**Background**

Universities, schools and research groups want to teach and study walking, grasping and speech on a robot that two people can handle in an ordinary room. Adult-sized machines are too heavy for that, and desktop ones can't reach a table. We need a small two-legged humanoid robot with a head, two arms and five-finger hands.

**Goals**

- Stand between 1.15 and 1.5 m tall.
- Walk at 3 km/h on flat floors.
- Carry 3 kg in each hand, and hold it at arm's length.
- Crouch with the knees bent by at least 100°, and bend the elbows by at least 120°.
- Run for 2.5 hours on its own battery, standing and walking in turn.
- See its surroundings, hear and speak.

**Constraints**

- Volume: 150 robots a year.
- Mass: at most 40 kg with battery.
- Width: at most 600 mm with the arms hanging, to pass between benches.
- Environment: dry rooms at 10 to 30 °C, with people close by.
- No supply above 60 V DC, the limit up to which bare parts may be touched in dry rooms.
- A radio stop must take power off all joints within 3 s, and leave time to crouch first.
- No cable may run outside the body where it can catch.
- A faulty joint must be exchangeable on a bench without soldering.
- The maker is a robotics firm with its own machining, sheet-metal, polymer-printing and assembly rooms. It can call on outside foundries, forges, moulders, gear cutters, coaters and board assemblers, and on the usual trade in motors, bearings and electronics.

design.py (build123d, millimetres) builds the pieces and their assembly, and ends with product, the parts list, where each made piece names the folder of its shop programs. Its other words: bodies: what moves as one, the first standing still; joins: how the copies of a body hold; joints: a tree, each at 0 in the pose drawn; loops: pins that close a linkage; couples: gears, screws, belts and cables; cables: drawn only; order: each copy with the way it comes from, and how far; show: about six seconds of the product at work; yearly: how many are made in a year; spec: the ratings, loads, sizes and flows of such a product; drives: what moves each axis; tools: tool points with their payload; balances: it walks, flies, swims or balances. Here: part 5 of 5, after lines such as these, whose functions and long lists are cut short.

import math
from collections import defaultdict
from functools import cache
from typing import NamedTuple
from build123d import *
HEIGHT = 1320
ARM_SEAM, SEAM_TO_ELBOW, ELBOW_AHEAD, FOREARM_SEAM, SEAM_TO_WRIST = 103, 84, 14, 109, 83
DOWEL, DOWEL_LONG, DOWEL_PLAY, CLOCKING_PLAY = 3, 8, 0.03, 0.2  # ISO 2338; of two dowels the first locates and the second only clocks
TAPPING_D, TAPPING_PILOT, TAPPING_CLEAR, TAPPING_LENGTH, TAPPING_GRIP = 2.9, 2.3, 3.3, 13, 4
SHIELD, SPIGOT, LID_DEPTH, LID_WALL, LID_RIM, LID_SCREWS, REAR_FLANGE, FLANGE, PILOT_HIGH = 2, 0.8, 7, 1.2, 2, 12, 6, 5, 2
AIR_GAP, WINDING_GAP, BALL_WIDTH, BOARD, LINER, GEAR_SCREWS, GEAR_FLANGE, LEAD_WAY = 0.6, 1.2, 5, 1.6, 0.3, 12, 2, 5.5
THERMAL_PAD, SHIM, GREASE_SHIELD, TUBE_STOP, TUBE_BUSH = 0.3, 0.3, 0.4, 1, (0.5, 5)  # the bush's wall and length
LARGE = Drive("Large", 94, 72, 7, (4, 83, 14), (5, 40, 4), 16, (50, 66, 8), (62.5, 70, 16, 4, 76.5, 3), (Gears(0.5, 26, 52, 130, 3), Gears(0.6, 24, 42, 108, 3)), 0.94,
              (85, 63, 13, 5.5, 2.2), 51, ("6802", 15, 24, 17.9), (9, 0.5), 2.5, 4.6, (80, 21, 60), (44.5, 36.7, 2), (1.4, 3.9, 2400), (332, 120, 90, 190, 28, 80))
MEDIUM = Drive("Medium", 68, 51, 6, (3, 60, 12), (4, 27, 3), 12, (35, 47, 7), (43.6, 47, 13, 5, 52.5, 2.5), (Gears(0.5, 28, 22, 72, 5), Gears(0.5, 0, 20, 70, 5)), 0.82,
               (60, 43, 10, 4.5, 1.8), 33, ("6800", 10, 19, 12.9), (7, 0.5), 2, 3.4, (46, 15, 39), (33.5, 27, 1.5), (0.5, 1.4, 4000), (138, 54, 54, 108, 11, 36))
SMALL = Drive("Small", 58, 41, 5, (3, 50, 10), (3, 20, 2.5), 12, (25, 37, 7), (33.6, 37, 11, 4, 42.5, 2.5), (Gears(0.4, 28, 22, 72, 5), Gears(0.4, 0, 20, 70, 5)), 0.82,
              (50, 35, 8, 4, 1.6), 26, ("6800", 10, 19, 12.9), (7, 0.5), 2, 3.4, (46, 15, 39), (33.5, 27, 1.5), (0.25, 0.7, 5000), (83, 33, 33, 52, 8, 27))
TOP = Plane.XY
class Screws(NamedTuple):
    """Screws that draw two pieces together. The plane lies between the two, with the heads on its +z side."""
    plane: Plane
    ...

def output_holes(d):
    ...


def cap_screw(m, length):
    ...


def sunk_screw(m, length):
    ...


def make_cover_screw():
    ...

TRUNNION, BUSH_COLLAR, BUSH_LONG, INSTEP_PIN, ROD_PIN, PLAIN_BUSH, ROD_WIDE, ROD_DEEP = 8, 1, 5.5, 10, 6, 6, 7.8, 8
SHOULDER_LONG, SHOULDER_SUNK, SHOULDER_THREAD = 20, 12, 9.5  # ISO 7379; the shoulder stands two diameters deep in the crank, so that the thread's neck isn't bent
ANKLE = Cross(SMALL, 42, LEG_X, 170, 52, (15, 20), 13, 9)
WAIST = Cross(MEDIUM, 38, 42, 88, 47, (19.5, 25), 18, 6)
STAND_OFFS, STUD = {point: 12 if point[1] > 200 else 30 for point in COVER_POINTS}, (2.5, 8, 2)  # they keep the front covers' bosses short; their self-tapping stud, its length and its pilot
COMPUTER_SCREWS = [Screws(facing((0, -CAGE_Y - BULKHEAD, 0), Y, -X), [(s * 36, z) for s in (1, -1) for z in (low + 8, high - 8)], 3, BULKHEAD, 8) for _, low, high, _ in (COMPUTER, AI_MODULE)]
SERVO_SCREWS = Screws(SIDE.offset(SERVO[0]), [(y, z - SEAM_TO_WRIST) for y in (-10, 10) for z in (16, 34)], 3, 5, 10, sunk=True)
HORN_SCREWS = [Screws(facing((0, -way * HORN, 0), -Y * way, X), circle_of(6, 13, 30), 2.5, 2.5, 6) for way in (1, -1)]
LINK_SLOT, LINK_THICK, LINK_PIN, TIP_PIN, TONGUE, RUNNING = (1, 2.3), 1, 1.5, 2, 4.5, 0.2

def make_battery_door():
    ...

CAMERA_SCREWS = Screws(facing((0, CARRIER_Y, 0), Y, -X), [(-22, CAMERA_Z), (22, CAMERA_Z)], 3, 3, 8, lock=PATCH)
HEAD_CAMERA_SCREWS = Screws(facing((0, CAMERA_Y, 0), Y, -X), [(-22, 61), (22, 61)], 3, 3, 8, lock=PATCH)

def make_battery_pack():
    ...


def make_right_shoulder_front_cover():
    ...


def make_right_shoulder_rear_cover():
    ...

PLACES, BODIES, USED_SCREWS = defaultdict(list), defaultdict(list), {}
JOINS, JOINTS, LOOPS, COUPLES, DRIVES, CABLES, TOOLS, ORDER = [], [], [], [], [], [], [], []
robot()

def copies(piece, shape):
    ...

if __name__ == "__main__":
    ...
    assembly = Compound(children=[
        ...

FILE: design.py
        *copies("Right shoulder front cover", make_right_shoulder_front_cover()),  # Right shoulder front cover
        *copies("Right shoulder rear cover", make_right_shoulder_rear_cover()),  # Right shoulder rear cover
        *copies("Battery pack", make_battery_pack()),  # Battery pack
        *copies("Battery door", make_battery_door()),  # Battery door
        *copies("Cap screw M2.5x6, thread lock", cap_screw(2.5, 6)),  # Cap screw M2.5x6, thread lock
        *copies("Cap screw M2.5x8, thread lock", cap_screw(2.5, 8)),  # Cap screw M2.5x8, thread lock
        *copies("Cap screw M2x5, thread lock", cap_screw(2, 5)),  # Cap screw M2x5, thread lock
        *copies("Cap screw M2x8, thread lock", cap_screw(2, 8)),  # Cap screw M2x8, thread lock
        *copies("Cap screw M3x10, thread lock", cap_screw(3, 10)),  # Cap screw M3x10, thread lock
        *copies("Cap screw M3x14, nylon patch", cap_screw(3, 14)),  # Cap screw M3x14, nylon patch
        *copies("Cap screw M3x14, thread lock", cap_screw(3, 14)),  # Cap screw M3x14, thread lock
        *copies("Cap screw M3x16, thread lock", cap_screw(3, 16)),  # Cap screw M3x16, thread lock
        *copies("Cap screw M3x8, nylon patch", cap_screw(3, 8)),  # Cap screw M3x8, nylon patch
        *copies("Cap screw M3x8, thread lock", cap_screw(3, 8)),  # Cap screw M3x8, thread lock
        *copies("Cap screw M4x10, thread lock", cap_screw(4, 10)),  # Cap screw M4x10, thread lock
        *copies("Cap screw M4x12, thread lock", cap_screw(4, 12)),  # Cap screw M4x12, thread lock
        *copies("Cap screw M4x14, thread lock", cap_screw(4, 14)),  # Cap screw M4x14, thread lock
        *copies("Cap screw M4x16, thread lock", cap_screw(4, 16)),  # Cap screw M4x16, thread lock
        *copies("Cap screw M4x20, thread lock", cap_screw(4, 20)),  # Cap screw M4x20, thread lock
        *copies("Cap screw M4x8, nylon patch", cap_screw(4, 8)),  # Cap screw M4x8, nylon patch
        *copies("Cap screw M5x16, thread lock", cap_screw(5, 16)),  # Cap screw M5x16, thread lock
        *copies("Cap screw M5x20, thread lock", cap_screw(5, 20)),  # Cap screw M5x20, thread lock
        *copies("Cap screw M5x25, thread lock", cap_screw(5, 25)),  # Cap screw M5x25, thread lock
        *copies("Cover screw", make_cover_screw()),  # Cover screw
        *copies("Sunk screw M3x8, thread lock", sunk_screw(3, 8)),  # Sunk screw M3x8, thread lock
        *copies("Sunk screw M3x10, thread lock", sunk_screw(3, 10)),  # Sunk screw M3x10, thread lock
        *copies("Sunk screw M3x12, thread lock", sunk_screw(3, 12)),  # Sunk screw M3x12, thread lock
        *copies("Sunk screw M3x16, thread lock", sunk_screw(3, 16)),  # Sunk screw M3x16, thread lock
        *copies("Sunk screw M3x20, thread lock", sunk_screw(3, 20)),  # Sunk screw M3x20, thread lock
        *copies("Sunk screw M4x12, thread lock", sunk_screw(4, 12)),  # Sunk screw M4x12, thread lock
        *copies("Sunk screw M4x14, thread lock", sunk_screw(4, 14)),  # Sunk screw M4x14, thread lock
        *copies("Sunk screw M4x16, thread lock", sunk_screw(4, 16)),  # Sunk screw M4x16, thread lock
        *copies("Sunk screw M4x25, thread lock", sunk_screw(4, 25)),  # Sunk screw M4x25, thread lock
        *copies("Sunk screw M5x14, thread lock", sunk_screw(5, 14)),  # Sunk screw M5x14, thread lock
        *copies("Sunk screw M5x25, thread lock", sunk_screw(5, 25)),  # Sunk screw M5x25, thread lock
    ])


def folder(piece):
    return piece.lower().replace(" ", "_")


def made(material, finish, *pieces, **more):
    return {piece: {"folder": folder(piece), "material": material, "finish": finish, **more} for piece in pieces}


def pair(*pieces):
    return [f"{hand} {piece}" for piece in pieces for hand in ("Left", "Right")]


def bought(name, material, finish, grams, **more):
    return {"bought": name, "material": material, "finish": finish, "grams": grams, **more}


def drive_pieces(d):
    size, flanged = d.name, [f"{d.name} rear flange"]
    motor = f"frameless torque motor {d.stator[0]} x {d.stator[2]}, bore {d.rotor_bore}, {d.torque[0]} N m, 48 V"
    teeth = " and ".join(f"module {row.module} {'/'.join(str(z) for z in row[1:4] if z)}" for row in d.rows)
    reducer = f"planetary reducer, {'Wolfrom' if d.stepped else 'two-stage'} component set {d.gear[1]} mm, {d.ratio:g} to 1, {teeth} teeth, flanged ring gear, hollow sun with knurled seat"
    rollers = "crossed roller bearing {} x {} x {}, slim, sealed".format(*d.bearing)  # the two smaller ones are ordered in the sizes of ISO 15 series 18
    coils, magnets, ring, planets, sun, bearing = d.grams
    return {**made("aluminium 6061-T6", ANODISED, f"{size} drive housing", f"{size} drive lid", f"{size} end shield"),
            **made("aluminium 7075-T6", "aluminium", f"{size} output flange", *flanged),
            **made("aluminium 6061-T6", "aluminium", f"{size} rotor hub", f"{size} rotor spacer"),
            **made("stainless steel 304", "stainless steel", f"{size} cable tube"),
            f"{size} cable liner": bought(f"thin-walled nylon sleeve {d.tube[0] - 2 * d.tube[1]:g} x {LINER}, cut to length", "PA12", "black plastic", round(0.05 * d.tube[0], 1)),
            f"{size} motor stator": bought(motor, "laminated silicon steel, copper", "copper", coils),
            f"{size} motor rotor": bought(motor, "steel ring with neodymium magnets", "nickel", magnets),
            f"{size} ring gear": bought(reducer, "nitrided steel", "blackened steel", ring),
            f"{size} {d.output_part}": bought(reducer, "case-hardened steel", "steel", planets, threads=Screws(TOP.offset(-FLANGE), output_holes(d), d.output[0], 0, 0).threads(3 - FLANGE - d.bearing_end)),
            f"{size} sun shaft": bought(reducer, "case-hardened steel", "ground steel", sun),
            f"{size} output bearing outer ring": bought(rollers, "bearing steel", "ground steel", round(0.55 * bearing)),
            f"{size} output bearing inner ring": bought(rollers, "bearing steel", "ground steel", round(0.45 * bearing)),
            f"{size} grease shield": bought(reducer, "sheet steel with a vulcanised NBR lip", "steel", round(0.0028 * d.gear[1] ** 2, 1)),
            f"{size} bearing shim": bought(f"laminated shim ring {d.gear[1] - 0.2:g} x {d.gear[0]} x {SHIM}, peeled to suit", "stainless steel", "stainless steel", 1.7 if d is LARGE else 0.5),
            f"{size} tube bush": bought(f"dry plain bearing {d.tube[0]} x {d.tube[0] + 2 * TUBE_BUSH[0]:g} x {TUBE_BUSH[1]}, for 5 m/s", "PEEK with PTFE and graphite", "black plastic", 0.1),
            f"{size} rotor encoder ring": bought(f"encoder magnet disc {d.nonius[0]} x {d.ball_bearing[1]}, absolute, nonius tracks of 32 and 31 pole pairs, poles {d.nonius[2]} wide", "rubber-bonded ferrite on stainless steel", "dark grey plastic", 9 if d is LARGE else 5),
            f"{size} output encoder ring": bought(f"encoder magnet ring {d.board[1] - 1} x {d.tube[0]}, absolute, two poles", "sintered neodymium N42SH", "nickel", 2.8 if d is LARGE else 1.3),
            **{f"Bearing {d.ball_bearing[0]} {ring} ring": {"bought": f"BEARING {d.ball_bearing[0]}"} for ring in ("inner", "outer")}}


def each(joint, angle):
    return {f"{hand} {joint}": angle for hand in ("left", "right")}


def fist(angle):
    return {name: value for finger in ("index", "middle", "ring", "little") for name, value in each(f"{finger} finger", angle).items()} | each("thumb", -angle / 3)


def stride(side):
    """A step with the left leg (1) or the right (-1), while the arms swing against it."""
    moves = {}
    for hand, way in (("left", side), ("right", -side)):
        lifted = way > 0
        moves |= {f"{hand} hip pitch": 35 * lifted, f"{hand} knee": 60 * lifted, f"{hand} ankle pitch": 20 * lifted, f"{hand} shoulder pitch": -22 * way, f"{hand} elbow": 25 * (way < 0)}
    return moves


def poses(*steps):
    """Steps (seconds, moves), in each of which the other axes hold still."""
    pose = AT_REST
    return [{"move": (pose := pose | moves), "seconds": seconds} for seconds, moves in steps]


AT_REST = {joint["name"]: 0 for joint in JOINTS if "range" in joint}
WHITE, BLACK, ANODISED = "#e9eaec paint", "#111214 gloss paint", "#1c1d20 anodised aluminium"
WRIST_ACTUATOR, FINGER_ACTUATOR = "geared servo actuator 28 x 54 x 64 with encoder, driver and two daisy-chain ports for 24 V and CAN FD, 4 N m", "micro worm gear servo actuator 12 x 12 x 40 with mounting ears, encoder and CAN FD driver, lead with a keyed 4-way plug, 24 V, 0.4 N m"
SPEAKER, LINED = "small loudspeaker 36 x 5.5, 8 ohm, 0.5 W", "mild steel strip with sintered bronze and PTFE lining"
PIECES = {
    **drive_pieces(LARGE), **drive_pieces(MEDIUM), **drive_pieces(SMALL),
    **made("FR4", "green", "Large driver board", "Small driver board", "Power board", "Hand board"),
    **made("silicone", "grey rubber", "Large thermal pad", "Small thermal pad"),  # glass-cloth insulating foil, 1.5 W/m K, 4 kV
    **made("aluminium 7075-T6", ANODISED, "Pelvis cheek", "Pelvis top plate", "Foot plate", "Hip bracket", "Thigh yoke", "Thigh frame", *pair("shin spar"), "Shin fork leg", "Ankle cradle", "Ankle rod", "Ankle crank", "Waist crank", "Heel post", "Instep post", "Waist post", "Waist cradle", "Waist rod",
           "Torso drive leg", "Torso plain leg", "Shoulder bracket", "Arm yoke", *pair("elbow bracket", "forearm bracket"), "Wrist bracket", "Wrist fork"),
    **made("alloy steel 42CrMo4", "blackened steel", "Fork pivot", "Instep pivot"),
    **made("aluminium 6061-T6", ANODISED, "Pelvis tie", "Deck", "Neck plate", "Shoulder plate", "Front bulkhead", "Rear bulkhead", "Handle", "Neck post", "Head plate"),
    **made("PA12", WHITE, *pair("hip front cover", "hip rear cover", "thigh front cover", "thigh rear cover", "shin outer cover", "shin inner cover", "shoulder front cover", "shoulder rear cover", "upper arm outer cover",
                                "upper arm inner cover", "forearm outer cover", "forearm inner cover", "wrist outer cover", "wrist inner cover", "wrist pad"),
           "Hip tongue", "Shoulder tongue", "Shoulder dish", "Shoe strap left", "Shoe strap right", "Pelvis front cover", "Pelvis rear cover", "Battery door", inside="black plastic"),
    **made("PC-ABS", WHITE, "Chest cover", "Back cover", inside="black plastic"), **made("PC-ABS", BLACK, "Belt front cover", "Belt rear cover"),
    **made("TPU", WHITE, "Shoe upper", inside="black plastic"), **made("ASA", BLACK, "Hip barrel", "Shoulder barrel", "Knee barrel"),
    **made("PA12", BLACK, *pair("hand back", "palm cover"), "Finger phalanx", "Fingertip", "Thumb", "Hip dish", "Elbow barrel", "Knee pad", "Shin pad", "Heel counter", "Toe cap",
           "Pelvis centre cover", "Neck collar", "Rear head shell"),
    **made("PA12", "dark grey plastic", "Camera bracket", "Sensor carrier", "Visor bracket"),
    **made("PC", "#0b0c10 gloss tinted plastic", "Visor", "Sensor window"),  # optical grade, from polished moulds; the tint passes 30 % of light and 85 % at 850 nm
    **made("resin", "#ffffff plastic", "Head light guide"), **made("resin", "#19d8f5 plastic", "Chest light guide"),
    **made("stainless steel 304", "stainless steel", "Finger link"), **made("rubber", "black rubber", "Midsole", "Tread"), **made("fabric", "#2b2e33 fabric", "Waist sleeve"),
    **{name: {"bought": "TAPPING 2.9x13" if s.m == TAPPING_D else f"{'ISO10642' if s.sunk else 'ISO4762'} M{s.m}x{s.length}"} for name, s in USED_SCREWS.items()},
    **{f"Dowel {d}x{DOWEL_LONG}": {"bought": f"ISO2338 {d}x{DOWEL_LONG}"} for d in (2, 2.5, 3, 4)},
    "Fingertip pin": {"bought": f"ISO2338 {TIP_PIN}x14"},
    "Finger link pin": {"bought": f"ISO2338 {LINK_PIN}x8"},
    **{f"{kind} rod pin": bought(f"hardened dowel pin {ROD_PIN} m6 x {2 * c.lug[1]}, steel, ISO 8734", "hardened steel, 60 HRC", "ground steel", grams) for kind, c, grams in (("Ankle", ANKLE, 8.9), ("Waist", WAIST, 11.1))},
    "Trunnion bush": bought("dry plain bearing with collar, ISO 3547, 8 x 10 x 5.5", LINED, "tin-plated steel", 1.9),

    "Instep bush": bought("dry plain bearing, ISO 3547, 10 x 12 x 6", LINED, "tin-plated steel", 1.6),
    "Rod bush": bought("dry plain bearing, ISO 3547, 6 x 8 x 6", LINED, "tin-plated steel", 1),
    "Crank shoulder screw, thread lock": bought(f"shoulder screw {ROD_PIN} x {SHOULDER_LONG}, M5, ISO 7379, 12.9", "alloy steel 12.9", "blackened steel", 8.2, threads=[{"male": True, "d": 5, "pitch": 0.8, "from": [0, 0, -2.4], "to": [0, 0, -SHOULDER_THREAD]}]),
    "Cable bush": bought("grommet bush for a 14 mm hole, bore 12", "PA6", "black plastic", 0.4),
    **{f"{kind} stand-off": bought(f"hexagon stand-off M3 x {long}, 5.5 across flats, with a self-tapping stud 2.5 x 8 for plastics", "steel", "zinc steel", grams,
                                   threads=[{"male": False, "d": 3, "pitch": 0.5, "from": [0, 0, 0], "to": [0, 0, -7]}, {"male": True, "d": STUD[0], "pitch": -1.1, "from": [0, 0, -long], "to": [0, 0, -long - STUD[1]]}])
       for kind, long, grams in (("Long", 30, 6.1), ("Short", 12, 2.4))},
    "USB plug": bought("USB-C plug, slim, moulded on a 2.5 mm cable", "PVC, stainless steel", "black plastic", 1.5),
    "Ankle cable tie": bought("cable tie 3.6 x 300, nylon, 180 N", "PA66", "black plastic", 1.2, flexible=True),
    "Board spacer": bought("aluminium spacer 6 x 3.2 x 5", "aluminium", "aluminium", 0.3),
    "Wrist actuator case": bought(WRIST_ACTUATOR, "aluminium", ANODISED, 125, threads=SERVO_SCREWS.moved(Pos(0, 0, SEAM_TO_WRIST)).threads(6)),
    "Wrist actuator output": bought(WRIST_ACTUATOR, "aluminium", ANODISED, 22, threads=[t for screws in HORN_SCREWS for t in screws.threads(5)]),
    "Finger actuator case": bought(FINGER_ACTUATOR, "steel", "blackened steel", 18),
    "Finger actuator shaft": bought(FINGER_ACTUATOR, "steel", "steel", 1),
    "Battery pack": bought("lithium-ion battery pack 13S, 46.8 V 13 Ah, 608 Wh, hard case, with protection board, thermistor, 40 A fuse, power button, charging socket and keyed outlet", "lithium pouch cells in PC-ABS V0", "dark grey plastic", 3300),
    "Main computer": bought("embedded computer, 8 cores, Wi-Fi 6, Ethernet, USB, 5 CAN FD ports, heat sink and blower, 12 V 20 W", "aluminium", ANODISED, 210, threads=COMPUTER_SCREWS[0].threads(6)),
    "Vision computer": bought("vision computer module with heat sink and blower, 100 TOPS, Ethernet, USB, 12 V 25 W", "aluminium", ANODISED, 150, threads=COMPUTER_SCREWS[1].threads(6)),
    "Inertial unit": bought("inertial measurement unit, 6 axes, 5 V", "aluminium", "aluminium", 9),
    "Stop receiver": bought("radio stop receiver, 868 MHz, 12 V, with an instant output and two safety outputs that drop 2 s later", "ABS", "yellow plastic", 8),
    "Brake resistor": bought("brake resistor 4.7 ohm, 50 W, aluminium case, with a built-in thermal cut-off at 130 C, two leads and a keyed plug", "aluminium", "aluminium", 30),
    "Hand converter": bought("DC-DC converter module, 36 to 75 V in, 24 V 5 A out, current limited, potted, with keyed plugs", "aluminium", "black plastic", 22),
    "Trunk plug": bought("XT30 keyed plug and socket, 30 A peak, with a 2-way plug for CAN", "PA66, gilded brass", "yellow plastic", 2.5),
    "Chest depth camera": bought("depth camera 90 x 24 x 19, USB, 5 V", "aluminium", "black plastic", 70, threads=CAMERA_SCREWS.threads(6)),
    "Head stereo camera": bought("stereo colour camera 64 x 24 x 28, USB, 5 V", "aluminium", "black plastic", 55, threads=HEAD_CAMERA_SCREWS.threads(6)),
    "Ultrasonic sensor": bought("ultrasonic distance sensor 14 mm, closed face, 5 V", "aluminium", "black plastic", 5),
    "Speaker basket": bought(SPEAKER, "zinc steel", "zinc steel", 8.5),
    "Speaker cone": bought(SPEAKER, "paper or polyester film", "black", 0.26, flexible=True),
    "Speaker gasket": bought(SPEAKER, "grey board", "grey", 0.15),
    "Speaker terminals": bought(SPEAKER, "epoxy board with solder pads", "green", 0.057),
    "Microphone array": bought("microphone array module, 4 microphones, USB, 5 V", "FR4", "black plastic", 12),
    "Chest light bar": bought("LED light bar 96 mm, cyan, 12 V 1 W", "PC", "#19d8f5 plastic", 12),
    "Head light bar": bought("LED light bar 60 mm, white, 12 V 1 W", "PC", "white plastic", 5),
    "Fan": bought("axial fan 40 x 40 x 10, 12 V 1 W, 11 m3/h", "PBT", "black plastic", 14),
}

product = {
    "name": "Child-sized humanoid robot",
    "yearly": 150,
    "pieces": PIECES,
    "bodies": {"pelvis": BODIES["pelvis"], **BODIES},
    "joins": JOINS,
    "joints": JOINTS,
    "loops": LOOPS,
    "couples": COUPLES,
    "drives": DRIVES,
    "tools": TOOLS,
    "balances": True,
    # Rails. Pack 46.8 V (54.6 V full), 40 A peak, with its own button, fuse and protection, to the power board's XT60. It is charged through the door, in 2 hours at 6.5 A.
    # Drive rail 48 V, through the board's two cut-off switches in series, to five fused branches on XT30 sockets. Each leg: 20 A fuse, 2 x 1.5 mm2, 6 A lasting (the left one feeds the waist yaw drive too).
    # Each arm, and the waist's tilt: 15 A fuse, 2 x 1 mm2, 2 A lasting. No trunk gets thinner behind its fuse. A drive's peak torque comes at low speed, and the drivers keep each branch under its fuse.
    # A chopper switches the 4.7 ohm brake resistor on to the drive rail above 57.5 V, when a full pack or an open switch takes no charge. If it sticks, 12 A open its 4 A time-lag fuse, and a lesser overload the resistor's own thermal cut-off.
    # Converters on the board: 12 V 5 A for computers, fans and stop receiver; 5 V 0.5 A for the inertial unit.
    # Each of the 25 drives: its motor by three phase leads and both encoders by read heads on its own driver board, which takes 48 V and CAN FD from the trunk by a flat drop. The rotor's disc has fine poles, whose field dies out
    # before the output's head, and a differential head that ignores the output ring's smooth field. The last drive of each leg and of the waist holds its bus's 120 ohm, and the hand board that of its arm.
    # Each wrist has its own converter, 24 V 5 A, on the power cores of the arm's trunk, and a HAND_LEAD from it to the wrist actuator, whose first port takes the arm's CAN pair too. From its second port a HAND_LEAD carries 24 V and CAN FD
    # over the wrist to the hand board, where each finger actuator's FINE lead has a socket and a 0.5 A resetting fuse. These actuators carry their own drivers and encoders; the fingers' worms hold without current.
    # Stop: the radio receiver tells the main computer at once, which has the robot crouch under power; 2 s later its safety outputs open both cut-off switches, each within 2 ms. 20 to 35 ms later a fused crowbar shorts the drive rail,
    # so that every motor brakes through its bridge's diodes with its driver dead. No drive has a holding brake, and the computers stay on.
    # Head camera and microphones: two USB leads through the neck post to the vision computer's side, beside the head light's lead. An ETHERNET lead joins that computer to the main one,
    # which takes the chest camera's USB lead, and the leads of the ultrasonic sensors, the speaker and the chest light.
    # Both fans blow out through ducts, and so draw air in at the waist's mesh and up past the computers, which have blowers of their own. Each fan has two CORE leads to the power board, the inertial unit and the stop receiver a FINE one.
    # Plugs that fit each other on the power board have the same pin-out: XT30 sockets for the branches, XT30 pins for the brake resistor, 2-way JST GH for CAN, JST PH for the fans, Pico-Lock for the computers.
    "cables": CABLES,
    "order": ORDER,
    "show": poses(
        (0.4, {**each("shoulder roll", 14), **each("hip roll", 2)}),
        (0.7, {**stride(1), "waist yaw": 8}),
        (0.9, {**stride(-1), "waist yaw": -8}),
        (0.9, {**stride(0), **each("shoulder pitch", 45), **each("elbow", 40), **each("forearm twist", 20), **each("wrist", -15), **fist(-12), "waist yaw": 0, "waist pitch": 14}),
        (0.7, {**fist(55), **each("wrist", 10), **each("elbow", 75), "waist pitch": 0}),
        (0.7, {"waist yaw": 40}),
        (0.7, {**fist(0), "waist yaw": 0}),
        (1.2, {"right shoulder pitch": 10, "right shoulder roll": 80, "right arm yaw": 60, "right wrist": -25, "left shoulder pitch": 0, "left arm yaw": 25, "left elbow": 30, "left forearm twist": -50,
               "waist roll": 8, "left hip roll": 14, "left hip yaw": 15, "left ankle roll": 10, "right ankle roll": -4, "right hip yaw": -8, "left shoulder roll": 35}),
        (1.2, AT_REST)),
    "spec": {"grams": 36000, "size": [None, None, HEIGHT], "volts": 46.8, "watts": 200, "run_hours": 2.5},  # the 200 W are an estimate for standing and walking in turn
}
